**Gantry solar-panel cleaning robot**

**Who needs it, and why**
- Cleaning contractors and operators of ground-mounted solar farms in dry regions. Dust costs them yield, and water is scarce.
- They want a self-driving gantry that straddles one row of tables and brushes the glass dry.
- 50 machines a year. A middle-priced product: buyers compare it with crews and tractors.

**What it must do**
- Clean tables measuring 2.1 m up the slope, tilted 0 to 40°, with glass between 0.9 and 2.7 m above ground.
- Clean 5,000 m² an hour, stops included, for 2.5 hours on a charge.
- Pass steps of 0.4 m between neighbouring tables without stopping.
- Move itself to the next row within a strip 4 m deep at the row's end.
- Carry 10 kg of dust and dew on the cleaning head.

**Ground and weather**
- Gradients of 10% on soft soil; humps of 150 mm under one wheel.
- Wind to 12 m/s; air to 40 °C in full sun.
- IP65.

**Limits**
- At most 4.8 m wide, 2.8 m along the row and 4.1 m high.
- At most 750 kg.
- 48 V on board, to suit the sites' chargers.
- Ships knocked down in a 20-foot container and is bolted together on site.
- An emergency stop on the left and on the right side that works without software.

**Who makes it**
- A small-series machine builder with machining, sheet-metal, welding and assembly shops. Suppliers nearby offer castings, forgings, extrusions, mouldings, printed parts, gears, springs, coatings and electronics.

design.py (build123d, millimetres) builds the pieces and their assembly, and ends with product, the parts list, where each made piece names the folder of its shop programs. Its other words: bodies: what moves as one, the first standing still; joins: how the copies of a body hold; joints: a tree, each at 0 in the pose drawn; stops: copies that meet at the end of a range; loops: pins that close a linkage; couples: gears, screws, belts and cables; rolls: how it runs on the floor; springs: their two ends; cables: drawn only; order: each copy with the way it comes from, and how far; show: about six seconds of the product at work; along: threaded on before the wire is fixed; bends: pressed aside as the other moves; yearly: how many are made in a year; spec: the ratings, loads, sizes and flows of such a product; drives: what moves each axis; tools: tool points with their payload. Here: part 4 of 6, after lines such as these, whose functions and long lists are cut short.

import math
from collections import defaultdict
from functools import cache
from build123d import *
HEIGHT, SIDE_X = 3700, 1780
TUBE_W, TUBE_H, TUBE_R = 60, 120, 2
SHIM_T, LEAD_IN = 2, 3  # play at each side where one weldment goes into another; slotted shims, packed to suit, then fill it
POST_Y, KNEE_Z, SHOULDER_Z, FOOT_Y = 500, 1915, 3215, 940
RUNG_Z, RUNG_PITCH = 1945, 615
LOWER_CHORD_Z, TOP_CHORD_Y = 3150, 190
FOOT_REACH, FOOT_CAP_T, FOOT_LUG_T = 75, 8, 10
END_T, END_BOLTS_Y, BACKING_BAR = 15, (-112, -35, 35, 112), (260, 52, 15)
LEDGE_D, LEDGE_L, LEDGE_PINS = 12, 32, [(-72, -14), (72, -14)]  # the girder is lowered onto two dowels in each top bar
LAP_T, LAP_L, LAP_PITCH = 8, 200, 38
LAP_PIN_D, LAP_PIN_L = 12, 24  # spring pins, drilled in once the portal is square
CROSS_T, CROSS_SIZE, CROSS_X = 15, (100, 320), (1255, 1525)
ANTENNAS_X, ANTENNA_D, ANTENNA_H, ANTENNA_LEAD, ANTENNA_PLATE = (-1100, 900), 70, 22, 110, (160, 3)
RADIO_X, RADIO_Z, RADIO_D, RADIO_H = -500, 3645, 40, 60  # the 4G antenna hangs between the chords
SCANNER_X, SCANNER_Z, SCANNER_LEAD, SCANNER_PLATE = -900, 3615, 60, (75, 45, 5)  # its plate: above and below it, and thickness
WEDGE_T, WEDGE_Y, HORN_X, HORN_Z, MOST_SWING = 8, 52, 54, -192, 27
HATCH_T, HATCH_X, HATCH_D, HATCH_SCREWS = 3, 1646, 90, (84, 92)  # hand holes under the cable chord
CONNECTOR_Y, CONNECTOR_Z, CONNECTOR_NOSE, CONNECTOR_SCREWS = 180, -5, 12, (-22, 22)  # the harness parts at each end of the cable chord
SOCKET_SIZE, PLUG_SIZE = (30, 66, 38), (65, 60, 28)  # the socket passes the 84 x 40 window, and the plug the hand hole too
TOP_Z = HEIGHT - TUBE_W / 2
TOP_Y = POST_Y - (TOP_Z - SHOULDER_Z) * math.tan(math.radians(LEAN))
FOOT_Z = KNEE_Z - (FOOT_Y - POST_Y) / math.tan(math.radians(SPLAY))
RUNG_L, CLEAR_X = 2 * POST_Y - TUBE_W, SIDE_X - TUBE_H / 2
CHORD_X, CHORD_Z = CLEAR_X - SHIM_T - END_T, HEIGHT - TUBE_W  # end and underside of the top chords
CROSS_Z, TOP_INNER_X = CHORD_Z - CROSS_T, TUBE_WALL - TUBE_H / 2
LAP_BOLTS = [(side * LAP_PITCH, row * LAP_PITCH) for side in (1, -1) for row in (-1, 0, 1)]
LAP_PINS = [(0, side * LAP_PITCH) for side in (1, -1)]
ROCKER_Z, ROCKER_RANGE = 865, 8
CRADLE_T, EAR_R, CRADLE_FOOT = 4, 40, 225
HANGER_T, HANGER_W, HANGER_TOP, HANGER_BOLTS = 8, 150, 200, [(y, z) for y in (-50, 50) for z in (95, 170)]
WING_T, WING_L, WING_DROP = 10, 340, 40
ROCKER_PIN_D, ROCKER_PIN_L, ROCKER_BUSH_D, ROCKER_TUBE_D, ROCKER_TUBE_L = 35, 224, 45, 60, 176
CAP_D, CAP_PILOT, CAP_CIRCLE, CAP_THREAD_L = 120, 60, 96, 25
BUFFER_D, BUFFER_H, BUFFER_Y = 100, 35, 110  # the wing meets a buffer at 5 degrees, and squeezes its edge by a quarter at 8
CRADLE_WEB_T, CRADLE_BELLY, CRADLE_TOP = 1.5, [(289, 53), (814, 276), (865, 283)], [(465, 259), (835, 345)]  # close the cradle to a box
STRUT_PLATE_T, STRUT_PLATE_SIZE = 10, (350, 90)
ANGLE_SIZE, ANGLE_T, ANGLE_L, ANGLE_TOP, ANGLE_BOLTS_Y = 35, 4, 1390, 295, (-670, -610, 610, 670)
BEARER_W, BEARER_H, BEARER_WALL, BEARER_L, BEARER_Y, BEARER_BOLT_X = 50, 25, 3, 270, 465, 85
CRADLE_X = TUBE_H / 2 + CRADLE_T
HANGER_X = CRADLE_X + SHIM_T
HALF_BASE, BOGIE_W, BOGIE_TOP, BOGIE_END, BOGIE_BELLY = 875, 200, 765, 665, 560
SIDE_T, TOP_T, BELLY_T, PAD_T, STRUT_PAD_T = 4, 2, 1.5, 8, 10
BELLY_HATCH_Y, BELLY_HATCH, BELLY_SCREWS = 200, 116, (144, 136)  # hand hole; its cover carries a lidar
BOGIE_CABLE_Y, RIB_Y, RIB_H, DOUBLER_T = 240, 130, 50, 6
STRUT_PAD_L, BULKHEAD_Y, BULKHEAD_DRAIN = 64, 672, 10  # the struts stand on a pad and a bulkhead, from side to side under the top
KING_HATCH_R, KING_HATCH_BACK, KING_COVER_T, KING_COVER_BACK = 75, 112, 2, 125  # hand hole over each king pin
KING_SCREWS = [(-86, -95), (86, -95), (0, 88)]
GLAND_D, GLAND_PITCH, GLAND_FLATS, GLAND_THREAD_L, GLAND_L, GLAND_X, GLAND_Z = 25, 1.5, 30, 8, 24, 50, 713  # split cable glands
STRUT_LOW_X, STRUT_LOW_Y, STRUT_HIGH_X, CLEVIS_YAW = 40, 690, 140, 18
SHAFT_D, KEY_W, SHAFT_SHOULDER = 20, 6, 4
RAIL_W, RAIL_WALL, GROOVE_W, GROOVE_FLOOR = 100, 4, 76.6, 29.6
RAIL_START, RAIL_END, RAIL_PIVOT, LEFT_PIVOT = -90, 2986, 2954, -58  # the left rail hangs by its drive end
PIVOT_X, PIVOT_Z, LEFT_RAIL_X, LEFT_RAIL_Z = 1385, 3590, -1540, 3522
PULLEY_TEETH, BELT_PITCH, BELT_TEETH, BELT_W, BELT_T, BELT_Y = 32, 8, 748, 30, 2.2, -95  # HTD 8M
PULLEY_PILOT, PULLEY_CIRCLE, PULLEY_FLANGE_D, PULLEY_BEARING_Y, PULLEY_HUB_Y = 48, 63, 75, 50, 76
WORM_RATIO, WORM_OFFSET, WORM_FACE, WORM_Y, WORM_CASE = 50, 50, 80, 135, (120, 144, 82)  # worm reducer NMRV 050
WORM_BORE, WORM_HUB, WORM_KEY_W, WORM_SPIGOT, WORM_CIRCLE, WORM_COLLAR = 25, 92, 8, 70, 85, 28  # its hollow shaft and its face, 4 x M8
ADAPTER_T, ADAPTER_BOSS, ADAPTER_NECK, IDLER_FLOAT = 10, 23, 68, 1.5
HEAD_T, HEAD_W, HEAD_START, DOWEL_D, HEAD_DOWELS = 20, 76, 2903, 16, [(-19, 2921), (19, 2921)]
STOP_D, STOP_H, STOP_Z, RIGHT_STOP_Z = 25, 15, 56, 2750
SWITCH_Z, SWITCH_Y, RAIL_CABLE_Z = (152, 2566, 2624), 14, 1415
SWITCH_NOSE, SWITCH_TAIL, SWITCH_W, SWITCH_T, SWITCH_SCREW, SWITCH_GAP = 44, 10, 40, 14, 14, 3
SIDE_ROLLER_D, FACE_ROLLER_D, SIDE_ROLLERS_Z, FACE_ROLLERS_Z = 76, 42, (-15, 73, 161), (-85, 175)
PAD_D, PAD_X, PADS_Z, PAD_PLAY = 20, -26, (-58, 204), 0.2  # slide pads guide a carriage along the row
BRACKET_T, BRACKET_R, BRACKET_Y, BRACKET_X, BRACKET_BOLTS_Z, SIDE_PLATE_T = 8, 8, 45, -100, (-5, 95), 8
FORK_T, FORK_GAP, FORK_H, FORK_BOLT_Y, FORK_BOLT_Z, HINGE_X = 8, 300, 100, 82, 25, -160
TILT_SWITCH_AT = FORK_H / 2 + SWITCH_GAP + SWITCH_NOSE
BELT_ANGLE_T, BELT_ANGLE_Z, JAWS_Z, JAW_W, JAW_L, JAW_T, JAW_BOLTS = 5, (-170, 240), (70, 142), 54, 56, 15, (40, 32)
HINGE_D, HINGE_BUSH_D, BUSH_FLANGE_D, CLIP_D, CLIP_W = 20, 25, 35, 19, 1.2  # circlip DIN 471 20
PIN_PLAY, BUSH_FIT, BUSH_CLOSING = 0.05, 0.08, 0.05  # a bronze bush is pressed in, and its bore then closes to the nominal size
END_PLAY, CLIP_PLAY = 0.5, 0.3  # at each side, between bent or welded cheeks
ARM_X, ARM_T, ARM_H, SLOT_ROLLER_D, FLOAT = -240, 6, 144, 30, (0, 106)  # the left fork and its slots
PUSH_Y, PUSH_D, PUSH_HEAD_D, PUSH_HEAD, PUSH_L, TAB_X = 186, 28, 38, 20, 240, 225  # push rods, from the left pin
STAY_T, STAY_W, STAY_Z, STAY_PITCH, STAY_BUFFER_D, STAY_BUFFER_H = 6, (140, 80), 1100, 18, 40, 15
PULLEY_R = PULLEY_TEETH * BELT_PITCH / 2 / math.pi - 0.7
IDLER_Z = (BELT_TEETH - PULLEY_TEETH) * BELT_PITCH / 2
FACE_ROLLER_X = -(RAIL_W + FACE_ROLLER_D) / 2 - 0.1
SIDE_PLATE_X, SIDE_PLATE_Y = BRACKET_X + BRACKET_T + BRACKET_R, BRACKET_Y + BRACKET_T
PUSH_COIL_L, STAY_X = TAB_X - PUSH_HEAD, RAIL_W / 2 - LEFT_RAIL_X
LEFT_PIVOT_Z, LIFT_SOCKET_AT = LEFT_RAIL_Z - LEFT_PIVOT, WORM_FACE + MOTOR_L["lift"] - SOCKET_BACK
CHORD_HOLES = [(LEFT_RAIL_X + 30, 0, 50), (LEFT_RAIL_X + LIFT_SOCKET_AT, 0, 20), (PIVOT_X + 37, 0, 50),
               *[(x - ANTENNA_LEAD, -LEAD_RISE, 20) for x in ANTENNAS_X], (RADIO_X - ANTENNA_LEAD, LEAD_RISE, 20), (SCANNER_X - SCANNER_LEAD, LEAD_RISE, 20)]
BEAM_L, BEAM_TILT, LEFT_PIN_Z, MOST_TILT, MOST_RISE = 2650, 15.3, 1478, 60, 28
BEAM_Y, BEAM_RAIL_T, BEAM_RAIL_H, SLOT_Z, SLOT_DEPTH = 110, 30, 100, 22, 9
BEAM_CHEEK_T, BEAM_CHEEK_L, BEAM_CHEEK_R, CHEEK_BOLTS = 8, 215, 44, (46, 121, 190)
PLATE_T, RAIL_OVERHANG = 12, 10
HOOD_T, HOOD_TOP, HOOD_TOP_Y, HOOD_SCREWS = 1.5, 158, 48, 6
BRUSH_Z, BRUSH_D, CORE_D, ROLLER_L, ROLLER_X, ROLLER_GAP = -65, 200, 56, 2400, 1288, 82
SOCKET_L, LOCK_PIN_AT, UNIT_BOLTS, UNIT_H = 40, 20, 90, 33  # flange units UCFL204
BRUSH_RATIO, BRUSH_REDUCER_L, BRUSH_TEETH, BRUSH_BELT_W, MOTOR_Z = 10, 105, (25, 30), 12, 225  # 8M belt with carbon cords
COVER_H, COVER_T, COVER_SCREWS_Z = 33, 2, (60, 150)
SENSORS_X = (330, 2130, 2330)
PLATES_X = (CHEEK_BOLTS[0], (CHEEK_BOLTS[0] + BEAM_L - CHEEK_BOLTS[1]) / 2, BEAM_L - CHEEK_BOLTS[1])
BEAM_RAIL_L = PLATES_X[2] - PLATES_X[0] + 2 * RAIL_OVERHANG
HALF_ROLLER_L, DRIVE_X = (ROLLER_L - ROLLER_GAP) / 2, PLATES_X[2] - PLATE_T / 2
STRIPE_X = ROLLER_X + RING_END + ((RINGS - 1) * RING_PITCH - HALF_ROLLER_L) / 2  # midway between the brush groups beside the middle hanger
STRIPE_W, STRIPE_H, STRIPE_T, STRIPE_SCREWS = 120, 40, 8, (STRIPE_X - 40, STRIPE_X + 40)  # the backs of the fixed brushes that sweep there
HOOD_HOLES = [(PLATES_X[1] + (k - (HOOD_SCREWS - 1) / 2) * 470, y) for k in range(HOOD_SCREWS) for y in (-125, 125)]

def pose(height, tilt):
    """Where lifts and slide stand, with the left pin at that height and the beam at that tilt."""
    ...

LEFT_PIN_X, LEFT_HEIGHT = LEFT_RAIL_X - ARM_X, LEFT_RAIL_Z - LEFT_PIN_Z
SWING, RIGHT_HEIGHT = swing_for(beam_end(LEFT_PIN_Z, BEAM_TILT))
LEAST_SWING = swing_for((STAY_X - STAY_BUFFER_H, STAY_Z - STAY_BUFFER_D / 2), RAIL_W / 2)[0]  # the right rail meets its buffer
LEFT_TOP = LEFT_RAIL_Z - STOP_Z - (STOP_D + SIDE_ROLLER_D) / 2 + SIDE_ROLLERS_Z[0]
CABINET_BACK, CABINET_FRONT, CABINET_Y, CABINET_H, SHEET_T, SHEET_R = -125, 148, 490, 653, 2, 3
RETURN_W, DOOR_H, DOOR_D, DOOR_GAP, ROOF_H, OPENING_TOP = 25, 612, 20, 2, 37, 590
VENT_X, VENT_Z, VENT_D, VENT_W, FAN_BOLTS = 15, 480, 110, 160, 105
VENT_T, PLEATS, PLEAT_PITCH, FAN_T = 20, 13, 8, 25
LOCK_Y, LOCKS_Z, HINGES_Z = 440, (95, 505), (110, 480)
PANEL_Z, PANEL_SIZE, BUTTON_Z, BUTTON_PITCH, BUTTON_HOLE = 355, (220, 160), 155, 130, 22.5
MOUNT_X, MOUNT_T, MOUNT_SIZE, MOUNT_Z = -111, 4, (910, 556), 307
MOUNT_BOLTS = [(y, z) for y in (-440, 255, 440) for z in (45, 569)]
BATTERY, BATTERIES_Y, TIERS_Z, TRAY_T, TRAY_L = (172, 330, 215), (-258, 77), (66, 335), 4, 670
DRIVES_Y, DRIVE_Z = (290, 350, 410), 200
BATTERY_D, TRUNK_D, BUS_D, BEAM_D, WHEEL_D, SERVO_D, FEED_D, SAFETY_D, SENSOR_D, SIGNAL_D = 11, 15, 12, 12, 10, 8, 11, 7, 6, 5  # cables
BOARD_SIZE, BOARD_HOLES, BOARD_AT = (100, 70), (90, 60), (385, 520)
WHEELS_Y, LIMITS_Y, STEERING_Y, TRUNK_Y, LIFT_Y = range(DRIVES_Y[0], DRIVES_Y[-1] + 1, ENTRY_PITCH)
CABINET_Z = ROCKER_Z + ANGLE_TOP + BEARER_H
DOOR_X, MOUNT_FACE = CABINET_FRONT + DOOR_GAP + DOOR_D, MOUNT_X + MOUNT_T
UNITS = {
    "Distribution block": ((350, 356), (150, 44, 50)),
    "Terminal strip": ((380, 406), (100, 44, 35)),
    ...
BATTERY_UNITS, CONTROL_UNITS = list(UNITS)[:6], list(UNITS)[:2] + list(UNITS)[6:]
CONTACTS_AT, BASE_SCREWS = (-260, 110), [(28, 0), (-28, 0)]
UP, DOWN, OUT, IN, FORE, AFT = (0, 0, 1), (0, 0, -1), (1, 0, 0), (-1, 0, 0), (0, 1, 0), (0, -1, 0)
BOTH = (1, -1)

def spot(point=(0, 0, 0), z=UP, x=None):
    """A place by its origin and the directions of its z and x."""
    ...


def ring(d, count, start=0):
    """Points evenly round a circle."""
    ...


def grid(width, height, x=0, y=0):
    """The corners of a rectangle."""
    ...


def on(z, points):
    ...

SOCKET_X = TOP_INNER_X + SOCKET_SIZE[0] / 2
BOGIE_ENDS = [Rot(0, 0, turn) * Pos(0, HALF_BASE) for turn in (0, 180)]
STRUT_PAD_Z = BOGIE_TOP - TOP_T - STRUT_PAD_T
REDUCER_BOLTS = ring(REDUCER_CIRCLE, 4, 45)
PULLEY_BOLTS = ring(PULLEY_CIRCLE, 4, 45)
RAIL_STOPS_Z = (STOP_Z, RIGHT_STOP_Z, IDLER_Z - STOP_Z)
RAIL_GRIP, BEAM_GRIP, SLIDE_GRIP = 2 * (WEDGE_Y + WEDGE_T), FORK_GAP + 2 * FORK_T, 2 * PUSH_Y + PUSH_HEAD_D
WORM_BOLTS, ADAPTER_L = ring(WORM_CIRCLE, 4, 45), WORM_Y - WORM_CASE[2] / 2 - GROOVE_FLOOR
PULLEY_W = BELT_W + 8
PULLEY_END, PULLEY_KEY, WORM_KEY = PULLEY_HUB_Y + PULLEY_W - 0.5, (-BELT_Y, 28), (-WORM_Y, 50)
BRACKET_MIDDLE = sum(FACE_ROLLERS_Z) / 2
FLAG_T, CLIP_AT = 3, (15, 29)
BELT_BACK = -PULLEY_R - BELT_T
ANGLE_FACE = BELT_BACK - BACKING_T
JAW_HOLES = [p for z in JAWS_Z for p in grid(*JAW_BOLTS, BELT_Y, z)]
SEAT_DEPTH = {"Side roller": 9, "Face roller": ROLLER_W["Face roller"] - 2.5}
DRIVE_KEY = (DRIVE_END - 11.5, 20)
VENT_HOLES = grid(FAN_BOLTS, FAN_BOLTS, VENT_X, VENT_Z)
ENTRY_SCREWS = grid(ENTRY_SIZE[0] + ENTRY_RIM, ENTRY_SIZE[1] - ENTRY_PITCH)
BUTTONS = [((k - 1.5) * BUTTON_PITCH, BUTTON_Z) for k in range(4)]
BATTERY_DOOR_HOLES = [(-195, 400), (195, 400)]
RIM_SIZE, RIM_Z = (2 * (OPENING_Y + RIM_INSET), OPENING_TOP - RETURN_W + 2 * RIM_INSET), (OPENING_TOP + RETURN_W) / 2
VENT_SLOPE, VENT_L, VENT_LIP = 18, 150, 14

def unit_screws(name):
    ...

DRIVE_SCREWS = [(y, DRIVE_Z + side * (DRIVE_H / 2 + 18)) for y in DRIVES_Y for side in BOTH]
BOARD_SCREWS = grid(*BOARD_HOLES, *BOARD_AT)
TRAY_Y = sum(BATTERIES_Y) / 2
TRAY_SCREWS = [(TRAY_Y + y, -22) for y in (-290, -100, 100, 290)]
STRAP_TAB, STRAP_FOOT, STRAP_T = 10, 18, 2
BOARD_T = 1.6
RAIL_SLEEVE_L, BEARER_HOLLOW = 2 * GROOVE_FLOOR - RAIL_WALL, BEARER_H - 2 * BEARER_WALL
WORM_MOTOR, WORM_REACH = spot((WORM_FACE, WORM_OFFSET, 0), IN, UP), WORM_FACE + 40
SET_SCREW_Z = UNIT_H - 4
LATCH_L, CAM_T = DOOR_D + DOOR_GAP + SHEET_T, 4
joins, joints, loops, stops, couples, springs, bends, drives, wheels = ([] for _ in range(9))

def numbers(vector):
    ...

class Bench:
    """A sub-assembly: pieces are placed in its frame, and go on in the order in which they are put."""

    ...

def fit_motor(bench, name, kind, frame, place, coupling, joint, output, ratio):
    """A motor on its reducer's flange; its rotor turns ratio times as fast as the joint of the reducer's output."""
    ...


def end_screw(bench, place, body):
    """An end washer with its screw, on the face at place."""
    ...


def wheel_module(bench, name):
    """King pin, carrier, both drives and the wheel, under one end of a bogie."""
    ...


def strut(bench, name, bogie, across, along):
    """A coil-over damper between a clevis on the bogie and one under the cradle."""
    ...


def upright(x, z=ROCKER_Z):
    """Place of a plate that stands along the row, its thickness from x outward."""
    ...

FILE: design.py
def running_gear(side, name):
    """One side's bogie with its wheels, rocker, cradle and struts."""
    bogie = f"{name} bogie"
    gear = side.part("running gear", body=bogie)
    beam = gear.part("bogie beam")
    outer = beam.put("Bogie side", upright(BOGIE_W / 2))
    floor = [beam.put("Bogie belly", Pos(0, 0, BOGIE_BELLY), IN, 20, weld=[outer])]
    ends = [end * Pos(0, 0, BOGIE_END) for end in BOGIE_ENDS]
    floor += [beam.put("King pad", end, IN, 20, weld=[outer]) for end in ends]
    inner = beam.put("Bogie side", upright(-BOGIE_W / 2 - SIDE_T), IN, 20, weld=floor)
    caps = [beam.put("Bogie end", end, (0, along, 0), 20, weld=[outer, inner, pad]) for end, pad, along in zip(ends, floor[1:], BOTH)]
    for along, pad in zip(BOTH, floor[1:]):
        beam.put("Bogie rib", spot((0, along * RIB_Y, BOGIE_TOP - TOP_T - RIB_H / 2), AFT), UP, 160, weld=[outer, inner])
        bulkhead = beam.put("Bulkhead", spot((0, along * BULKHEAD_Y, 0), (0, along, 0), (-along, 0, 0)), UP, 100, weld=[outer, inner, pad])
        beam.put("Strut pad", Pos(0, along * STRUT_LOW_Y, STRUT_PAD_Z), UP, 20, weld=[outer, inner, bulkhead])
    top = beam.put("Bogie top", Pos(0, 0, BOGIE_TOP - TOP_T), UP, 200, weld=[outer, inner, *caps])
    beam.put("Lug doubler", upright(BOGIE_W / 2 - DOUBLER_T), IN, 20, weld=[outer])
    beam.put("Lug doubler", upright(-BOGIE_W / 2), OUT, 20, weld=[inner])
    gear.fit(beam)
    seats = [(0, along * BUFFER_Y, BOGIE_TOP) for along in BOTH]
    gear.rivet_nuts(10, seats, UP, top)
    buffers = gear.fasten("Rocker buffer", seats, UP, travel=20)
    gear.grommet(50, (0, BOGIE_CABLE_Y, BOGIE_TOP), UP, top)
    for along, end in ((1, "front"), (-1, "rear")):
        module = gear.part(end, Pos(0, along * HALF_BASE, 0))
        module.steps = gear.steps
        wheel_module(module, f"{name} {end}")
        face, seats = (0, along, 0), [(x, along * y) for x, y in KING_SCREWS]
        for way, d in zip(BOTH, (SERVO_D, WHEEL_D)):
            gland = gear.copy(f"Cable gland {d}", spot((-way * GLAND_X, along * (BULKHEAD_Y + SIDE_T), GLAND_Z), face))
            gear.step([gland], path=[(face, 105), (UP, 75)])
        module.rivet_nuts(6, on(BOGIE_TOP, seats), UP, top)
        module.put("King cover", spot((0, 0, BOGIE_TOP), UP, (along, 0, 0)), UP, 10)
        module.fasten("Button screw M6x16", on(BOGIE_TOP + KING_COVER_T, seats), UP)
    # Under the bogies the two lidars look all round, below the panels' edge. What a wheel hides from one, the other sees.
    hatch = gear.part("lidar", Pos(0, BELLY_HATCH_Y, BOGIE_BELLY - HATCH_T))
    hatch.put("Belly cover", Location())
    hatch.put("Lidar", spot(z=DOWN), DOWN, 10)
    hatch.fasten("Button screw M5x10", on(HATCH_T, BASE_SCREWS), UP)
    seats = grid(*BELLY_SCREWS, y=BELLY_HATCH_Y)
    gear.rivet_nuts(6, on(BOGIE_BELLY, seats), DOWN, floor[0])
    gear.fit(hatch, DOWN, 20)
    gear.fasten("Button screw M6x16", on(BOGIE_BELLY - HATCH_T, seats), DOWN)

    block = gear.part("rocker block", body="portal")
    wing = block.put("Rocker wing", Pos(0, 0, ROCKER_Z - WING_DROP - WING_T))
    hangers = [block.put("Rocker hanger", spot((way * (HANGER_X + HANGER_T), 0, ROCKER_Z), (-way, 0, 0), (0, -way, 0)), UP, 20, weld=[wing]) for way in BOTH]
    tube = block.put("Rocker tube", upright(0), OUT, ROCKER_TUBE_L, weld=hangers)
    for way in BOTH:
        block.put("Rocker bush", spot((way * ROCKER_TUBE_L / 2, 0, ROCKER_Z), (way, 0, 0)), (way, 0, 0), 40, press=[tube])
    block.fasten("Grease nipple", [(0, ROCKER_TUBE_D / 2, ROCKER_Z)], FORE)
    gear.fit(block, UP, 130)
    gear.put("Rocker pin", upright(0), OUT, ROCKER_PIN_L + 5)
    for way in BOTH:
        face, x = (way, 0, 0), BOGIE_W / 2 + SIDE_T
        gear.put("Rocker cap", spot((way * x, 0, ROCKER_Z), face), face, 20)
        gear.fasten("Button screw M6x16", [(way * (x + 6), y, ROCKER_Z + z) for y, z in ring(CAP_CIRCLE, 6)], face)
        gear.fasten("Button screw M10x25", [(way * (x + 12), 0, ROCKER_Z)], face)
    gear.joint(f"{name} rocker", "hinge", "portal", bogie, (0, 0, ROCKER_Z), OUT, range=[-ROCKER_RANGE, ROCKER_RANGE])
    stops.extend({"joint": f"{name} rocker", "at": along * ROCKER_RANGE, "between": [buffer, wing]} for buffer, along in zip(buffers, BOTH))
    bends.extend([buffer, wing] for buffer in buffers)

    cradle = gear.part("cradle", body="portal")
    plates = [cradle.put("Cradle plate", upright(TUBE_H / 2))]
    (y, z), (end_y, end_z) = CRADLE_TOP
    arm_top = Pos(0, y, ROCKER_Z + z) * Rot(math.degrees(math.atan2(end_z - z, end_y - y)), 0, 0)
    webs = [cradle.put("Cradle belly", Pos(0, 0, ROCKER_Z), IN, 20, weld=plates)]
    webs += [cradle.put("Cradle top", Rot(0, 0, turn) * arm_top, IN, 20, weld=plates) for turn in (0, 180)]
    plates.append(cradle.put("Cradle plate", upright(-CRADLE_X), IN, 20, weld=webs))
    for along in BOTH:
        cradle.put("Strut plate", Pos(0, along * FOOT_Y, ROCKER_Z + CRADLE_FOOT - STRUT_PLATE_T), DOWN, 20, weld=plates)
    cradle.grommet(50, (0, BOGIE_CABLE_Y, ROCKER_Z + CRADLE_BELLY[0][1]), DOWN, webs[0])
    gear.fit(cradle, UP, 170)
    gear.body = "portal"
    gear.step([gear.copy("Hanger shim", upright(x)) for x in (CRADLE_X, -HANGER_X)], UP, HANGER_TOP)
    gear.put("Rail stay", spot((-HANGER_X - HANGER_T, 0, ROCKER_Z), UP, IN), IN, 20)
    for way, plate, bolt, outside in zip(BOTH, plates, ("Bolt M10x30", "Bolt M10x35"), (HANGER_T, HANGER_T + STAY_T)):
        face, seats = (way, 0, 0), [Vector(way * CRADLE_X, y, ROCKER_Z + ANGLE_TOP - 21) for y in ANGLE_BOLTS_Y]
        gear.rivet_nuts(8, seats, face, plate)
        gear.bolt(bolt, [(way * (HANGER_X + outside), y, ROCKER_Z + z) for y, z in HANGER_BOLTS], face, outside + SHIM_T + CRADLE_T)
        gear.put("Tray angle", spot((way * CRADLE_X, 0, ROCKER_Z + ANGLE_TOP), DOWN, (0, way, 0)), face, 20)
        gear.fasten("Screw M8x20", [seat + Vector(face) * ANGLE_T for seat in seats], face)
    for k, (across, along) in enumerate((a, b) for b in BOTH for a in BOTH):
        strut(gear, f"{name} strut {k + 1}", bogie, across, along)
    return gear


def along_tube(a, b):
    """Place of a side frame's tube from (y, z) a toward b."""
    return spot((0, *a), OUT, (0, b[0] - a[0], b[1] - a[1]))


def cable_side(side):
    """The far legs and the far top chord carry the harness: the sign of their y in a side's own frame."""
    return 1 if side is right else -1


def side_frame(side):
    """Gives its harness socket."""
    frame = side.part("side frame")
    foot, knee, shoulder, top = (FOOT_Y, FOOT_Z), (POST_Y, KNEE_Z), (POST_Y, SHOULDER_Z), (TOP_Y, TOP_Z)
    bar = frame.put("Top bar", along_tube(top, (-TOP_Y, TOP_Z)))
    backing = frame.put("Backing bar", upright(TOP_INNER_X, TOP_Z), FORE, 2 * TOP_Y)
    for y, z in LEDGE_PINS:
        frame.put("Ledge dowel", spot((TOP_INNER_X + BACKING_BAR[2], y, TOP_Z + z), IN), IN, LEDGE_L, press=[bar, backing])
    posts = []
    for turn, along in ((0, 1), (180, -1)):
        half, away = Rot(0, 0, turn), (0, along, 0)
        upper = frame.put("Upper leg", half * along_tube(shoulder, top), away, 20, weld=[bar])
        posts.append(frame.put("Post", half * along_tube(knee, shoulder), DOWN, 20, weld=[upper]))
        pin = half * along_tube(foot, knee)
        leg = frame.put("Lower leg", pin * Pos(FOOT_REACH, 0, 0), DOWN, 20, weld=posts[-1:])
        cap = frame.put("Foot cap", pin * spot((FOOT_REACH, 0, 0), IN, UP), DOWN, 20, weld=[leg])
        for z in (TUBE_H / 2 - SHIM_T - FOOT_LUG_T, SHIM_T - TUBE_H / 2):
            frame.put("Foot lug", pin * Pos(0, 0, z), DOWN, 20, weld=[cap])
    for z in (RUNG_Z + k * RUNG_PITCH for k in range(3)):
        frame.put("Rung", along_tube((RUNG_L / 2, z), (0, z)), OUT, TUBE_H + 10, weld=posts)
    for post, along in zip(posts, BOTH):
        frame.rivet_nuts(10, [(x, along * (POST_Y + TUBE_W / 2), LOWER_CHORD_Z + z) for x, z in LAP_BOLTS], (0, along, 0), post)
    y = cable_side(side) * CONNECTOR_Y
    socket = frame.copy("Harness socket", Pos(TOP_INNER_X, y, TOP_Z + CONNECTOR_Z))
    frame.step([socket], path=[(UP, 8), (IN, 40)])
    frame.fasten("Screw M4x10", [(SOCKET_X, y + v, CHORD_Z) for v in CONNECTOR_SCREWS], DOWN)
    side.fit(frame, UP, 90)
    for along in BOTH:
        shims = [side.copy("Foot shim", spot((x, along * FOOT_Y, FOOT_Z), OUT, (0, 0, -along))) for x in (TUBE_H / 2 - SHIM_T, -TUBE_H / 2)]
        side.step(shims, (0, along, 0), 2 * EAR_R)
    for way in BOTH:
        side.bolt("Bolt M16x40", [(way * CRADLE_X, along * FOOT_Y, FOOT_Z) for along in BOTH], (way, 0, 0), CRADLE_T + SHIM_T + FOOT_LUG_T)
    return socket


def girder(robot, sockets):
    top = robot.part("top girder")
    start = -CHORD_X
    ends = [top.put("End plate", spot((start, 0, TOP_Z), IN, AFT))]
    chords = [top.put(piece, spot((start, y, TOP_Z), FORE), OUT, 20, weld=ends) for piece, y in (("Cable chord", TOP_CHORD_Y), ("Top chord", -TOP_CHORD_Y))]
    top.put("End plate", spot((-start, 0, TOP_Z), OUT), OUT, 20, weld=chords)
    cross = [top.put("Cross plate", Pos(x, 0, CROSS_Z), DOWN, 20, weld=chords) for x in (LEFT_RAIL_X, *CROSS_X)]
    for y in (WEDGE_Y + WEDGE_T, -WEDGE_Y):
        top.put("Rail lug", spot((LEFT_RAIL_X, y, LEFT_PIVOT_Z), AFT), DOWN, 20, weld=cross[:1])
        top.put("Wedge plate", spot((PIVOT_X, y, PIVOT_Z), AFT), DOWN, 20, weld=cross[1:])
    antenna_z = HEIGHT - ANTENNA_H
    for x in ANTENNAS_X:
        top.put("Antenna plate", Pos(x, 0, antenna_z - ANTENNA_PLATE[1]), UP, 35, weld=chords)
    top.put("Antenna plate", Pos(RADIO_X, 0, RADIO_Z), DOWN, 20, weld=chords)
    top.put("Scanner plate", upright(SCANNER_X - SCANNER_PLATE[2], SCANNER_Z), DOWN, 50, weld=chords)
    robot.fit(top, UP, 300)
    for x, drop, d in CHORD_HOLES:
        robot.grommet(d, (x, TOP_CHORD_Y - TUBE_H / 2, TOP_Z - drop), AFT, chords[0])
    robot.step([robot.copy("Girder shim", upright(x, TOP_Z)) for x in (CLEAR_X - SHIM_T, -CLEAR_X)], UP, TUBE_W + 5)
    for way in BOTH:
        robot.fasten("Screw M10x35", [(way * start, y, TOP_Z) for y in END_BOLTS_Y], (way, 0, 0))
    for x in ANTENNAS_X:
        robot.put("Antenna", Pos(x, 0, antenna_z), UP, 30)
        robot.fasten("Screw M10x16", [(x, 0, antenna_z - ANTENNA_PLATE[1])], DOWN)
    robot.put("Radio antenna", spot((RADIO_X, 0, RADIO_Z), DOWN), DOWN, 30)
    robot.fasten("Screw M10x16", [(RADIO_X, 0, RADIO_Z + ANTENNA_PLATE[1])], UP)
    # The row scanner looks down on the tables, both ways along the row and across the roller's whole length. It sees a step 4 m ahead
    # or more: 4.8 s at full speed, in which the lifts rise 480. The robot stops, within 0.3 m, for what they cannot clear.
    robot.put("Row scanner", spot((SCANNER_X, 0, SCANNER_Z), OUT), OUT, 10)
    robot.fasten("Button screw M5x16", [(SCANNER_X - SCANNER_PLATE[2], y, SCANNER_Z + z) for y, z in BASE_SCREWS], IN)
    # Side frames and girder are wired on the floor, the plugs tucked back into the chord. Once the girder is bolted, a hand in each
    # hole pushes a plug home; the leads have 120 or more of slack for that.
    for way, socket in zip(BOTH, sockets):
        inward, mouth, seats = (-way, 0, 0), SIDE_X + TOP_INNER_X, grid(*HATCH_SCREWS, way * HATCH_X, TOP_CHORD_Y)
        plug = robot.copy("Harness plug", spot((way * mouth, CONNECTOR_Y, TOP_Z + CONNECTOR_Z), UP, (way, 0, 0)))
        robot.step([plug], path=[(inward, mouth + CONNECTOR_NOSE - PLUG_SIZE[0] / 2 - HATCH_X), (FORE, TOP_CHORD_Y - CONNECTOR_Y), (DOWN, 60)])
        joins.append([plug, socket, "snap"])
        robot.rivet_nuts(6, on(CHORD_Z, seats), DOWN, chords[0])
        robot.put("Chord cover", Pos(way * HATCH_X, TOP_CHORD_Y, CHORD_Z - HATCH_T), DOWN, 10)
        robot.fasten("Button screw M6x16", on(CHORD_Z - HATCH_T, seats), DOWN)
    for along, name in ((1, "far"), (-1, "near")):
        low, face, y = robot.part(f"{name} chord"), (0, along, 0), along * (POST_Y + TUBE_W / 2)
        chord = low.put("Lower chord", Pos(SHIM_T - CLEAR_X, along * POST_Y, LOWER_CHORD_Z))
        laps = [low.put("Lap plate", spot((way * SIDE_X, y, LOWER_CHORD_Z), face, (-way, 0, 0)), face, 20, weld=[chord]) for way in BOTH]
        robot.fit(low, face, 80)
        for way, lap in zip(BOTH, laps):
            screws, pins = ([(way * SIDE_X + x, y + along * LAP_T, LOWER_CHORD_Z + z) for x, z in points] for points in (LAP_BOLTS, LAP_PINS))
            robot.fasten("Button screw M10x25", screws, face)
            joins.extend([pin, lap, "press"] for pin in robot.fasten("Spring pin", pins, face, travel=LAP_PIN_L + 2))


def carriage(bench, name, slotted):
    """Origin on the rail's middle, level with the beam's pin. Gives the belt angle and the far side's rollers."""
    count, far_rollers = 0, []

    def roller_at(holder, piece, x, y, z, along):
        nonlocal count
        count += 1
        body, place, inward = f"{name} roller {count}", spot((x, along * y, z), (0, -along, 0)), (0, -along, 0)
        wheel = holder.part(f"roller {count}", place * Pos(0, 0, 3), body)
        seat, come = (Location(), DOWN) if piece == "Side roller" else (spot((0, 0, SEAT_DEPTH[piece]), DOWN), UP)
        tyre = wheel.put(piece, seat)
        rings = wheel.bearing("6200", Location(), bench.body, body, come, 25)
        joins.append([rings[1], tyre, "press"])
        holder.put("Roller shim", place, inward, 10)
        holder.fit(wheel, inward, 10)
        holder.fasten("Shoulder screw", [(place * Pos(0, 0, 12)).position], inward, travel=40)
        holder.fasten("Thin nut M8", [(x, along * (y + BRACKET_T), z)], (0, along, 0), travel=8)
        holder.joint(body, "hinge", bench.body, body, place.position, FORE)
        return tyre

    if slotted:
        back = bench.put("Arm plate", spot((BRACKET_X, 0, 0), IN))
        for along in BOTH:
            bench.put("Slot arm", spot((ARM_X, along * FORK_GAP / 2, 0), (0, along, 0)), (0, along, 0), 10, weld=[back])
    else:
        bench.put("Fork", Pos(HINGE_X, 0, 0))
    for along, which in ((1, "far"), (-1, "near")):
        half, face = bench.part(f"{which} half"), (0, along, 0)
        half.put("Main bracket", Pos(0, 0, BRACKET_MIDDLE) * Rot(0 if along > 0 else 180, 0, 0))
        for z in FACE_ROLLERS_Z:
            roller_at(half, "Face roller", FACE_ROLLER_X, BRACKET_Y, z, along)
        half.put("Side plate", spot((0, along * (SIDE_PLATE_Y + SIDE_PLATE_T / 2) + SIDE_PLATE_T / 2, 0), AFT), face, 10)
        y = SIDE_PLATE_Y + SIDE_PLATE_T + (FLAG_T if along > 0 else BELT_ANGLE_T)
        angle = half.put("Switch flag", spot((0, y, 0), AFT), face, 10) if along > 0 else half.put("Belt angle", Location(), face, 10)
        half.fasten("Screw M8x20" if along > 0 else "Screw M8x25", [(FACE_ROLLER_X, along * y, z) for z in BRACKET_BOLTS_Z], face)
        tyres = [roller_at(half, "Side roller", 0, SIDE_PLATE_Y, z, along) for z in SIDE_ROLLERS_Z]
        far_rollers = far_rollers or tyres
        half.fasten("Slide pad", [(PAD_X, along * SIDE_PLATE_Y, z) for z in PADS_Z], (0, -along, 0))
        half.fasten("Screw M6x20", [(PAD_X, along * (SIDE_PLATE_Y + SIDE_PLATE_T), z) for z in PADS_Z], face)
        bench.fit(half, OUT, 10)
        bench.fasten("Screw M8x16", [(BRACKET_X - FORK_T, along * FORK_BOLT_Y, way * FORK_BOLT_Z) for way in BOTH], IN)
    return angle, far_rollers


def pulley_bearing(bench, name, z, along, turning):
    """A housing with its bearing, in one groove of the rail. Gives the inner ring."""
    seat = bench.part(name, spot((0, along * GROOVE_FLOOR, z), (0, along, 0)))
    housing = seat.put("Tapped housing" if along > 0 else "Pulley housing", Location())
    inner, outer = seat.bearing("6004", Pos(0, 0, PULLEY_BEARING_Y - GROOVE_FLOOR), turning, bench.body, DOWN, 40)
    if along < 0:  # the far one floats
        joins.append([outer, housing, "press"])
    bench.fit(seat, (0, along, 0), 95)
    return inner


def lift_pulley(bench, place, body):
    bench.put("Pulley spacer", place * Pos(0, 0, PULLEY_BEARING_Y + 12), AFT, 60, body)
    bench.put("Key 28", place * Pos(0, 0, PULLEY_KEY[0]), numbers(place.x_axis.direction), 10, body)
    pulley = bench.put("Lift pulley", place * Pos(0, 0, PULLEY_HUB_Y), AFT, 45, body)
    end_screw(bench, place * Pos(0, 0, PULLEY_HUB_Y + PULLEY_W), body)
    bench.joint(body, "hinge", bench.body, body, place.position, FORE)
    return pulley


def lift(bench, name, pivot, height, reducer_at, upper_stop, upper_switch, **joint):
    """A rail with its pivot bushes, its carriage at that height, its drive and its belt."""
    slide, car, driven, idler = f"{name} lift", f"{name} carriage", f"{name} drive pulley", f"{name} idler"
    rail = bench.put("Lift rail", Location())
    bench.fasten("Crush sleeve 6", [(x, -GROOVE_FLOOR + RAIL_SLEEVE_L, middle + z) for middle in (0, IDLER_Z) for x, z in PULLEY_BOLTS], AFT, travel=80)
    seats = [Vector(0, GROOVE_FLOOR, z) for z in (STOP_Z, upper_stop)]
    bench.rivet_nuts(10, seats, FORE, rail)
    slider = bench.part("carriage", Pos(0, 0, height), car)
    angle, rollers = carriage(slider, name, name == "left")
    bench.fit(slider, DOWN, height + 350)
    if pivot == RAIL_PIVOT:
        heads = [bench.put("Rail head", spot((0, way * GROOVE_FLOOR, pivot), (0, way, 0), (-way, 0, 0)), (0, way, 0), 25) for way in BOTH]
        for x, z in HEAD_DOWELS:
            bench.put("Head dowel", spot((x, -RAIL_W / 2, z), FORE), AFT, RAIL_W + 5, press=[rail, *heads])
    for way in BOTH:
        bench.put("Rail bush", spot((0, way * GROOVE_FLOOR, pivot), (0, way, 0)), (0, way, 0), 35, press=[rail])
    buffers = bench.fasten("Lift buffer", seats, FORE, travel=30)
    bench.fasten("Button screw M10x30", [seat + Vector(0, STOP_H, 0) for seat in seats], FORE)
    touch = (STOP_D + SIDE_ROLLER_D) / 2
    span = [round(STOP_Z + touch - SIDE_ROLLERS_Z[0] - height, 2), round(upper_stop - touch - SIDE_ROLLERS_Z[-1] - height, 2)]
    bench.joint(slide, "slide", bench.body, car, (0, 0, height), UP, range=span, **joint)
    stops.extend({"joint": slide, "at": at, "between": [tyre, buffer]} for at, tyre, buffer in zip(span, rollers[::2], buffers))
    for z in (SWITCH_Z[0], upper_switch):
        bench.put("Limit switch", spot((RAIL_W / 2, SWITCH_Y, z), OUT), OUT, 10)
        bench.fasten("Screw M4x20", [(RAIL_W / 2 + SWITCH_T, SWITCH_Y, z + way * SWITCH_SCREW) for way in BOTH], OUT)

    place, worm = spot((0, 0, 0), AFT, UP), bench.part("worm reducer")
    motor_at = reducer_at * WORM_MOTOR
    unit = [worm.copy("Worm reducer", reducer_at), worm.copy("Worm reducer input", motor_at, f"{slide} rotor"), worm.copy("Worm reducer wheel", Pos(0, WORM_Y, 0) * place, driven)]
    worm.step(unit)
    worm.put("Worm adapter", spot((0, GROOVE_FLOOR, 0), FORE), AFT, 15)
    for x, z in WORM_BOLTS:  # each screw comes in sideways, at the adapter's neck
        worm.step([worm.copy("Screw M8x20", spot((x, GROOVE_FLOOR + ADAPTER_L - ADAPTER_T, z), AFT))], path=[(AFT, 22), ((x, 0, z), 40)])
    bench.fit(worm, FORE, 30)
    shaft = bench.part("drive shaft", place, driven)
    spindle = shaft.put("Drive shaft", Location())
    shaft.put("Key 50", Pos(0, 0, WORM_KEY[0]), OUT, 10)
    bench.fit(shaft, AFT, 260)
    joins.append([pulley_bearing(bench, "drive bearing", 0, -1, driven), spindle, "press"])
    bench.fasten("Screw M6x80", [(x, -GROOVE_FLOOR - 8, z) for x, z in PULLEY_BOLTS], AFT)
    end_screw(bench, spot((0, WORM_Y + WORM_HUB / 2, 0), FORE), driven)
    first = lift_pulley(bench, place, driven)
    motor = fit_motor(bench, slide, "Lift", 60, motor_at, unit[1], driven, unit[2], WORM_RATIO)
    drives.append({"joint": slide, "by": motor, "rated": 950, "peak": 1425, "speed": 100, "brake": True})  # the drive limits the current to 1.5 times the rated one

    place = spot((0, 0, IDLER_Z), AFT)
    rings = [pulley_bearing(bench, "far idler bearing", IDLER_Z, 1, idler)]
    spindle = bench.put("Idler shaft", place, AFT, 130, idler)
    rings.append(pulley_bearing(bench, "near idler bearing", IDLER_Z, -1, idler))
    joins.extend([inner, spindle, "press"] for inner in rings)
    bench.fasten("Screw M6x80", [(x, -GROOVE_FLOOR - 8, IDLER_Z + z) for x, z in PULLEY_BOLTS], AFT)
    second = lift_pulley(bench, place, idler)
    bench.put("Belt backing", spot((ANGLE_FACE, 0, height), OUT), AFT, 60, car)
    belt = bench.copy("Lift belt", spot((0, BELT_Y, 0), AFT, UP))
    bench.step([belt], in_place="threaded")
    clamp = bench.part("belt clamp", Pos(0, 0, height), car)
    jaws = [clamp.put("Belt jaw", spot((BELT_BACK, BELT_Y, z), OUT), *come) for z, come in zip(JAWS_Z, ((), (UP, 10)))]
    clamp.bolt("Screw M6x140", [(7 - PULLEY_R, BELT_Y, JAWS_Z[1] + JAW_L / 2)], UP, JAWS_Z[1] - JAWS_Z[0] + JAW_L)
    bench.fit(clamp, path=[(OUT, 6), (AFT, 80)])
    bench.fasten("Screw M5x25", [(BELT_BACK + JAW_T, y, height + z) for y, z in JAW_HOLES], OUT, car)
    couples.append({"follows": driven, "drive": slide, "ratio": 360 / (PULLEY_TEETH * BELT_PITCH), "between": [first, jaws[0]], "belt": belt})
    couples.append({"follows": idler, "drive": driven, "between": [second, first], "belt": belt})
    return rail


def pin_joint(bench, piece, point, grip, body):
    """A hinge pin along y, with a circlip on each end."""
    pin = bench.put(piece, spot(point, FORE), AFT, grip + 15, body)
    for face in (Vector(FORE), Vector(AFT)):
        bench.put("Circlip", spot(Vector(point) + face * (grip / 2 + CLIP_PLAY), face, UP), face, 8, body, snap=[pin])


def sprung_pin(bench):
    """The beam's left pin, at the bench's origin, with its rollers, and the springs that hold it at the slots' inner end."""
    for along in BOTH:
        face, y = (0, along, 0), along * PUSH_Y
        bench.put("Slot roller", spot((0, along * FORK_GAP / 2, 0), face), face, 20)
        spring = bench.put("Push spring", spot((-PUSH_HEAD, y, 0), IN), face, 50, "left carriage")
        bench.put("Push rod", spot((0, y, 0), IN), OUT, PUSH_L + 50)
        springs.append({"copy": spring, "from": [bench.body, bench.point((-PUSH_HEAD, y, 0))], "to": ["left carriage", bench.point((-TAB_X, y, 0))]})
    pin_joint(bench, "Slide pin", (0, 0, 0), SLIDE_GRIP, bench.body)
    bench.fasten("Set screw", [((HINGE_D - PIN_PLAY) / 2 + 6, along * PUSH_Y, 0) for along in BOTH], OUT)


def brush_beam(beam):
    def plate_group(piece, x, way, name):
        """A bearing plate with its flange unit, which looks along way."""
        group, face = beam.part(name), (way, 0, 0)
        group.put(piece, upright(x - PLATE_T / 2, 0))
        seat = spot((x + way * PLATE_T / 2, 0, BRUSH_Z), face)
        group.step([group.copy("Flange unit", seat), group.copy("Flange unit insert", seat, "brush")], face, 10)
        for piece, rise in (("Washer M10", 11), ("Screw M10x25", 13)):
            group.fasten(piece, [(x + way * (PLATE_T / 2 + rise), 0, BRUSH_Z + up * UNIT_BOLTS / 2) for up in BOTH], face)
        return group, seat

    def hold_spindle(group, piece, x, seat, come):
        spindles.append(group.put(piece, spot((x, 0, BRUSH_Z), OUT), come, 130, "brush"))
        group.fasten("Set screw", [(seat * Pos(0, -SHAFT_D / 2 - 6, SET_SCREW_Z)).position], -seat.y_axis.direction, "brush")

    start, end, spindles = ROLLER_X - ROLLER_L / 2, ROLLER_X + ROLLER_L / 2, []
    idle, seat = plate_group("Bearing plate", PLATES_X[0], 1, "idle bearing")
    hold_spindle(idle, "Idle spindle", start, seat, OUT)
    middle, seat = plate_group("Bearing plate", PLATES_X[1], 1, "middle bearing")
    hold_spindle(middle, "Middle spindle", ROLLER_X, seat, OUT)

    head, seat = plate_group("Drive plate", PLATES_X[2], -1, "drive end")
    hold_spindle(head, "Drive spindle", end, seat, IN)
    head.put("Spindle spacer", seat, OUT, 45, "brush")
    head.bearing("6004", spot((DRIVE_X, 0, BRUSH_Z), OUT), "brush", beam.body, OUT)  # its outer ring floats
    face = spot((DRIVE_X, 0, MOTOR_Z), OUT)
    motor_at = face * Pos(0, 0, -BRUSH_REDUCER_L)
    unit = [head.copy("Brush reducer", face), head.copy("Brush reducer input", motor_at, "brush rotor"), head.copy("Brush reducer output", face, "brush pulley")]
    head.step(unit, IN, 40)
    head.fasten("Button screw M6x25", [(DRIVE_X + PLATE_T, y, MOTOR_Z + z) for y, z in REDUCER_BOLTS], OUT)
    head.joint("brush", "hinge", beam.body, "brush", (ROLLER_X, 0, BRUSH_Z), OUT)
    head.joint("brush pulley", "hinge", beam.body, "brush pulley", face.position, OUT)
    motor = fit_motor(head, "brush", "Brush", 80, motor_at, unit[1], "brush pulley", unit[2], BRUSH_RATIO)
    drives.append({"joint": "brush", "by": motor, "rated": 25, "peak": 50, "speed": 1440})
    head.step([head.copy("Key 20", spot((end + DRIVE_KEY[0], 0, BRUSH_Z), OUT), "brush")], path=[(FORE, 4), (OUT, 35)])
    pulleys = []
    for piece, z, body in (("Motor pulley", MOTOR_Z, "brush pulley"), ("Roller pulley", BRUSH_Z, "brush")):
        pulleys.append(head.put(piece, spot((DRIVE_X + 15, 0, z), OUT), OUT, 45, body))
        end_screw(head, spot((DRIVE_X + 35, 0, z), OUT), body)
    belt = head.copy("Brush belt", spot((DRIVE_X + 25, 0, MOTOR_Z), OUT, DOWN))
    head.step([belt], in_place="wound")  # slid over the flangeless roller pulley with the reducer low in its slots, then tensioned
    couples.append({"follows": "brush pulley", "drive": "brush", "between": pulleys, "belt": belt})
    cover_x = DRIVE_X + PLATE_T + COVER_H
    head.step([head.copy("Cover spacer", spot((DRIVE_X + PLATE_T, 0, z), OUT)) for z in COVER_SCREWS_Z], OUT, 40)
    head.put("Belt cover", spot((cover_x, 0, 0), IN, AFT), OUT, 40)
    head.fasten("Screw M5x45", [(cover_x, 0, z) for z in COVER_SCREWS_Z], OUT)

    outer = BEAM_Y + BEAM_RAIL_T
    slots = lambda xs, y: [(x, y, up * SLOT_Z) for x in xs for up in BOTH]
    nut_xs = (*CHEEK_BOLTS[1:], BEAM_L - CHEEK_BOLTS[2])
    for along, name in ((1, "far"), (-1, "near")):
        rail, face = beam.part(f"{name} rail"), (0, along, 0)
        rail.put("Beam rail", Pos(PLATES_X[1], along * BEAM_Y, 0) * Rot(0, 0, 0 if along > 0 else 180))
        for x in STRIPE_SCREWS:
            rail.put("Slot nut", spot((x, along * (outer - 2.5), -SLOT_Z), face), IN if x < PLATES_X[1] else OUT, BEAM_RAIL_L / 2 - abs(x - PLATES_X[1]) + 15)
        for x in sorted(nut_xs + (SENSORS_X if along > 0 else ()), key=lambda x: abs(x - PLATES_X[1])):
            rail.step([rail.copy("Slot nut", spot(p, face)) for p in slots([x], along * (outer - 2.5))], IN if x < PLATES_X[1] else OUT, BEAM_RAIL_L / 2 - abs(x - PLATES_X[1]) + 15)
        beam.fit(rail, face, 20)
        for group in (middle, idle, head) if along > 0 else ():
            beam.fit(group, AFT, 20)
        beam.fasten("Screw M6x40", slots(PLATES_X[1:2], along * (outer - SLOT_DEPTH)), face)
        beam.put("Stripe brush", spot((STRIPE_X, along * outer, -SLOT_Z), face, (-along, 0, 0)), face, 10)
        beam.fasten("Button screw M6x16", [(x, along * (outer + STRIPE_T), -SLOT_Z) for x in STRIPE_SCREWS], face)
        for x, way in ((0, 1), (BEAM_L, -1)):
            cheek = beam.put("Beam cheek", spot((x, along * outer, 0), face, (way, 0, 0)), face, 20)
            beam.put("Beam bush", spot((x, along * (outer + BEAM_CHEEK_T), 0), face), face, 20, press=[cheek])
        y = along * (outer + BEAM_CHEEK_T)
        beam.fasten("Countersunk M6x55", slots(PLATES_X[::2], y), face)
        beam.fasten("Countersunk M6x16", slots(nut_xs, y), face)
        if along > 0:
            beam.put("Cross bar", Pos(BEAM_L - CHEEK_BOLTS[0], 0, 0), AFT, 20)
        beam.fasten("Countersunk M6x20", slots([BEAM_L - CHEEK_BOLTS[0]], y), face)
    beam.step([beam.copy("Hood", Pos(PLATES_X[1], 0, 0))], path=[(IN, 260), (UP, 130)])
    beam.put("Hood", Pos(PLATES_X[1], 0, 0) * Rot(0, 0, 180), UP, 130)
    beam.fasten("Tapping screw 4.2x13", on(BEAM_RAIL_H / 2 + HOOD_T, HOOD_HOLES), UP)
    for piece, x in zip(("Distance sensor", "Distance sensor", "Beam box"), SENSORS_X):
        beam.put(piece, spot((x, outer, 0), FORE, IN), FORE, 10)
        beam.fasten("Screw M6x12", slots([x], outer + 4), FORE, travel=45)
    x, y = BEAM_L - TILT_SWITCH_AT, outer + BEAM_CHEEK_T
    beam.put("Tilt switch", spot((x, y, 0), FORE), FORE, 10)
    beam.fasten("Screw M4x20", [(x, y + SWITCH_T, up * SWITCH_SCREW) for up in BOTH], FORE)
    for x, ends in ((start, spindles[:2]), (end - HALF_ROLLER_L, spindles[1:])):  # a half is lifted onto its spindles, and two pins hold it
        half = beam.put("Roller half", spot((x, 0, BRUSH_Z), OUT), DOWN, BRUSH_D, "brush")
        for at, shaft in zip((LOCK_PIN_AT, HALF_ROLLER_L - LOCK_PIN_AT), ends):
            beam.put("Lock pin", spot((x + at, -CORE_D / 2, BRUSH_Z), AFT), AFT, 70, "brush", snap=[half, shaft])

def mounting_group(box, name, units):
    """The mounting plate with all that it carries."""
    mount = box.part("mounting plate")
    on_plate = lambda y, z, x=0: spot((MOUNT_FACE + x, y, z), OUT)
    plate = mount.put(f"{name} plate", on_plate(0, 0, -MOUNT_T))
    for y, z in BOARD_SCREWS:
        mount.put("Standoff", on_plate(y, z, -MOUNT_T), IN, 15, press=[plate])  # clinched
    mount.put("IO board", on_plate(*BOARD_AT, 10 - MOUNT_T), OUT, 20)
    mount.fasten("Screw M3x6", [(MOUNT_X + 10 + BOARD_T, y, z) for y, z in BOARD_SCREWS], OUT)
    for y in DRIVES_Y:
        mount.put("Servo drive", on_plate(y, DRIVE_Z), OUT, 180)
    for unit in units:
        mount.put(unit, on_plate(*UNITS[unit][0]), OUT, 180)
    mount.fasten("Screw M4x8", [(MOUNT_FACE + 4, y, z) for y, z in DRIVE_SCREWS + [p for unit in units for p in unit_screws(unit)]], OUT)
    for tier in TIERS_Z if name == "Battery" else ():
        mount.rivet_nuts(6, [(MOUNT_FACE, y, tier + z) for y, z in TRAY_SCREWS], OUT, plate)
        mount.put("Battery tray", Pos(MOUNT_FACE, TRAY_Y, tier), OUT, 220)
        mount.fasten("Screw M6x16", [(MOUNT_FACE + TRAY_T, y, tier + z) for y, z in TRAY_SCREWS], OUT)
        for y in BATTERIES_Y:
            mount.put("Battery", Pos(MOUNT_FACE + BATTERY[0] / 2, y, tier), OUT, 220)
            mount.put("Battery strap", Pos(MOUNT_FACE, y, tier), UP, 225)
            mount.fasten("Screw M4x6", [(MOUNT_FACE + STRAP_T, y, tier + BATTERY[2] + STRAP_TAB)], OUT)
            mount.fasten("Screw M4x6", [(MOUNT_FACE + BATTERY[0] + STRAP_FOOT, y, tier + STRAP_T)], UP)
    box.fit(mount, OUT, 280)
    box.fasten("Screw M8x12", [(MOUNT_FACE, y, z) for y, z in MOUNT_BOLTS], OUT)


HINGE_AT = (CABINET_FRONT - 6, -CABINET_Y - 7)


def door_group(box, side, name):
    """A door with its latches and controls. Gives its hinge leaves."""
    body = f"{side} door"
    leaf = box.part("door", body=body)
    on_door = lambda y, z, x=0: spot((DOOR_X + x, y, z), OUT)
    pan_at = spot((DOOR_X, 0, 0), IN, AFT)
    skin = leaf.put(f"{name} door", pan_at)
    leaves = [leaf.put("Door leaf", Pos(*HINGE_AT, z), AFT, 10, weld=[skin]) for z in HINGES_Z]
    leaf.put("Door gasket", pan_at * Pos(0, RIM_Z, SHEET_T), IN, 30, glue=[skin])
    for k, z in enumerate(LOCKS_Z):
        latch = f"{side} latch {k + 1}"
        pair = [leaf.copy("Latch", on_door(LOCK_Y, z)), leaf.copy("Latch spindle", on_door(LOCK_Y, z), latch)]
        leaf.step(pair, OUT, 35)
        leaf.fasten("Thin nut M20", [(DOOR_X - SHEET_T, LOCK_Y, z)], IN, travel=35)
        leaf.put("Latch cam", on_door(LOCK_Y, z, -LATCH_L), IN, 10, latch)
        leaf.fasten("Button screw M5x10", [(DOOR_X - LATCH_L - CAM_T, LOCK_Y, z)], IN, latch)
        leaf.joint(latch, "hinge", body, latch, (DOOR_X, LOCK_Y, z), OUT, holds_by=pair)
    controls = zip(("Green button", "Yellow lamp", "Black button", "Stop button"), BUTTONS) if name == "Control" else zip(("Key switch", "Stop button"), BATTERY_DOOR_HOLES)
    for piece, (y, z) in controls:
        leaf.put(piece, on_door(y, z), OUT, 50)
        leaf.fasten("Thin nut M22", [(DOOR_X - SHEET_T, y, z)], IN, travel=50)
    if name == "Control":
        pair = [leaf.copy(piece, on_door(0, PANEL_Z)) for piece in ("Touch panel", "Touch panel glass")]
        leaf.step(pair, OUT, 45)
        joins.extend(([pair[0], skin, "snap"], [*pair, "glue"]))
    else:
        y, z = CONTACTS_AT
        leaf.put("Charging contacts", on_door(y, z), OUT, 10)
        leaf.fasten("Button screw M5x10", [(DOOR_X - SHEET_T, y + u, z + v) for u, v in BASE_SCREWS], IN)
    box.fit(leaf, path=[(AFT, 14), (OUT, 60)])
    box.joint(body, "hinge", box.body, body, (*HINGE_AT, 0), DOWN, range=[0, 180], holds_by="hand", after={f"{side} latch {k}": 90 for k in (1, 2)})
    return leaves


def cabinet(side, name):
    for along in BOTH:
        side.put("Bearer", Pos(-BEARER_L / 2, along * BEARER_Y, CABINET_Z - BEARER_H / 2), UP, 20)
        for way in BOTH:
            side.put("Crush sleeve 8", Pos(way * BEARER_BOLT_X, along * BEARER_Y, CABINET_Z - BEARER_H + BEARER_WALL), (way, 0, 0), 65)
    box = side.part("cabinet", Pos(0, 0, CABINET_Z))
    box.steps = side.steps
    case = box.part("case")
    shell = case.put("Cabinet shell", Location())
    floor = case.put("Cabinet floor", Location(), DOWN, 30, weld=[shell])
    lintel = case.put("Lintel", spot((CABINET_FRONT - SHEET_T, 0, OPENING_TOP), OUT), OUT, 10, weld=[shell])
    case.put("Seal rim", spot((CABINET_FRONT, 0, RIM_Z), OUT), OUT, 10, weld=[shell, floor, lintel])
    for y, z in MOUNT_BOLTS:
        case.put("Mount boss", spot((CABINET_BACK + SHEET_T, y, z), OUT), OUT, 20, weld=[shell])
    case.put("Roof", spot((0, 0, CABINET_H + SHEET_T), DOWN), UP, 45, weld=[shell, lintel])
    s, c = math.sin(math.radians(VENT_SLOPE)), math.cos(math.radians(VENT_SLOPE))
    for along in BOTH:
        top = spot((VENT_X, along * CABINET_Y, VENT_Z + 72), (0, -along * c, -s), (along, 0, 0))
        case.put("Vent hood", top * Pos(0, -VENT_L, -SHEET_T), (0, along, 0), 10, weld=[shell])
    fixed = [case.put("Fixed leaf", Pos(*HINGE_AT, z), AFT, 10, weld=[shell]) for z in HINGES_Z]
    entry = box.part("case with cable entry")
    entry.fit(case)
    entry.step([entry.copy(piece, Pos(0, STEERING_Y, SHEET_T)) for piece in ("Entry frame", f"{name} entry seals")], path=[(UP, 50), (OUT, 230)])
    entry.fasten("Screw M6x16", [(x, STEERING_Y + y, 0) for x, y in ENTRY_SCREWS], DOWN)
    box.fit(entry, OUT, 300)
    for along in BOTH:
        points = [(way * BEARER_BOLT_X, along * BEARER_Y, SHEET_T) for way in BOTH]
        for piece, rise in (("Sealing washer", 0), ("Screw M8x45", 1.5)):
            box.step([box.copy(piece, Pos(p) * Pos(0, 0, rise)) for p in points], path=[(UP, 80), ((0, -along, 0), 40), (OUT, 280)])
    box.fasten("Nut M8", on(-BEARER_H - ANGLE_T, grid(2 * BEARER_BOLT_X, 2 * BEARER_Y)), DOWN, travel=17)

    def on_wall(piece, along, depth, points, reach):
        """Copies at that depth inside an end wall; they come in through the door."""
        inward = (0, -along, 0)
        box.step([box.copy(piece, spot((x, along * (CABINET_Y - SHEET_T - depth), z), inward)) for x, z in points], path=[(inward, reach), (OUT, 280)])

    on_wall("Vent filter", -1, 0, [(VENT_X, VENT_Z)], 40)
    on_wall("Tapping screw 4.2x25", -1, VENT_T, VENT_HOLES, 40)
    mounting_group(box, name, BATTERY_UNITS if name == "Battery" else CONTROL_UNITS)
    on_wall("Vent filter", 1, 0, [(VENT_X, VENT_Z)], 30)
    on_wall("Fan", 1, VENT_T, [(VENT_X, VENT_Z)], 10)
    on_wall("Tapping screw 4.2x50", 1, VENT_T + FAN_T, VENT_HOLES, 52)
    leaves = door_group(box, side.name, name)
    for z, leaf in zip(HINGES_Z, fixed):
        box.put("Door pin", Pos(*HINGE_AT, z + 30), UP, 62, press=[leaf])
    stops.append({"joint": f"{side.name} door", "at": 180, "between": [leaves[0], fixed[0]]})
    return box


robot = Bench("robot", Location(), "portal")
right, left = Bench("right", Pos(SIDE_X, 0, 0), "portal"), Bench("left", Pos(-SIDE_X, 0, 0) * Rot(0, 0, 180), "portal")
right.steps = left.steps = robot.steps
right.fit(running_gear(right, "right"))
left.fit(running_gear(left, "left"), OUT, 100)
girder(robot, [side_frame(right), side_frame(left)])

# The left rail stands fast: it hangs on its pin, and its lower part is screwed to the stay. A tilted beam spans less than a level one,
# so the right rail swings. With the left pin held at the slots' inner end by its springs, beam, right rail and portal make a rigid
# triangle whenever the lifts stand. Within some degrees of level the right rail meets its buffer, and the pin gives way against the springs.
# With the left end high, a lift carries 620 N at most, up to the full 60 degrees; a steep row is run that way round. With the right end
# high, beam and rail would run into a toggle, at over 4 kN. So the controller keeps the beam within 32 degrees of square to its rail:
# 26 of tilt low down and 22 at full height, with 670 N or, counting the pads' friction, 820. Behind it stands the tilt switch. At 35 off
# square (28 of tilt at most, 780 N or 950) it loses sight of the fork's rim, and cuts the right lift's way up and the left one's way down
# by wire. A broken lead does the same.
STEEP = pose(LEFT_TOP, -MOST_TILT)
left_rail = Bench("left rail", Pos(LEFT_RAIL_X, 0, LEFT_RAIL_Z) * Rot(0, 180, 0), "portal")
rail_copy = lift(left_rail, "left", LEFT_PIVOT, LEFT_HEIGHT, spot((0, WORM_Y, 0), AFT, IN), RAIL_STOPS_Z[2], SWITCH_Z[2], after={"beam slide": 0, "right lift": STEEP["right lift"]})
left_rail.rivet_nuts(8, [(RAIL_W / 2, way * STAY_PITCH, LEFT_RAIL_Z - STAY_Z) for way in BOTH], OUT, rail_copy)
robot.fit(left_rail, path=[(DOWN, 100), (OUT, 600)])
pin_joint(robot, "Rail pin", (LEFT_RAIL_X, 0, LEFT_PIVOT_Z), RAIL_GRIP, "portal")
robot.fasten("Screw M8x20", [(-STAY_X - STAY_T, way * STAY_PITCH, STAY_Z) for way in BOTH], IN)

stay_buffer = robot.fasten("Stay buffer", [(STAY_X, 0, STAY_Z)], IN, travel=20)
robot.fasten("Nut M8", [(STAY_X + STAY_T, 0, STAY_Z)], OUT)
robot.joint("right swing", "hinge", "portal", "right rail", (PIVOT_X, 0, PIVOT_Z), FORE, range=[round(LEAST_SWING - SWING, 3), MOST_SWING])
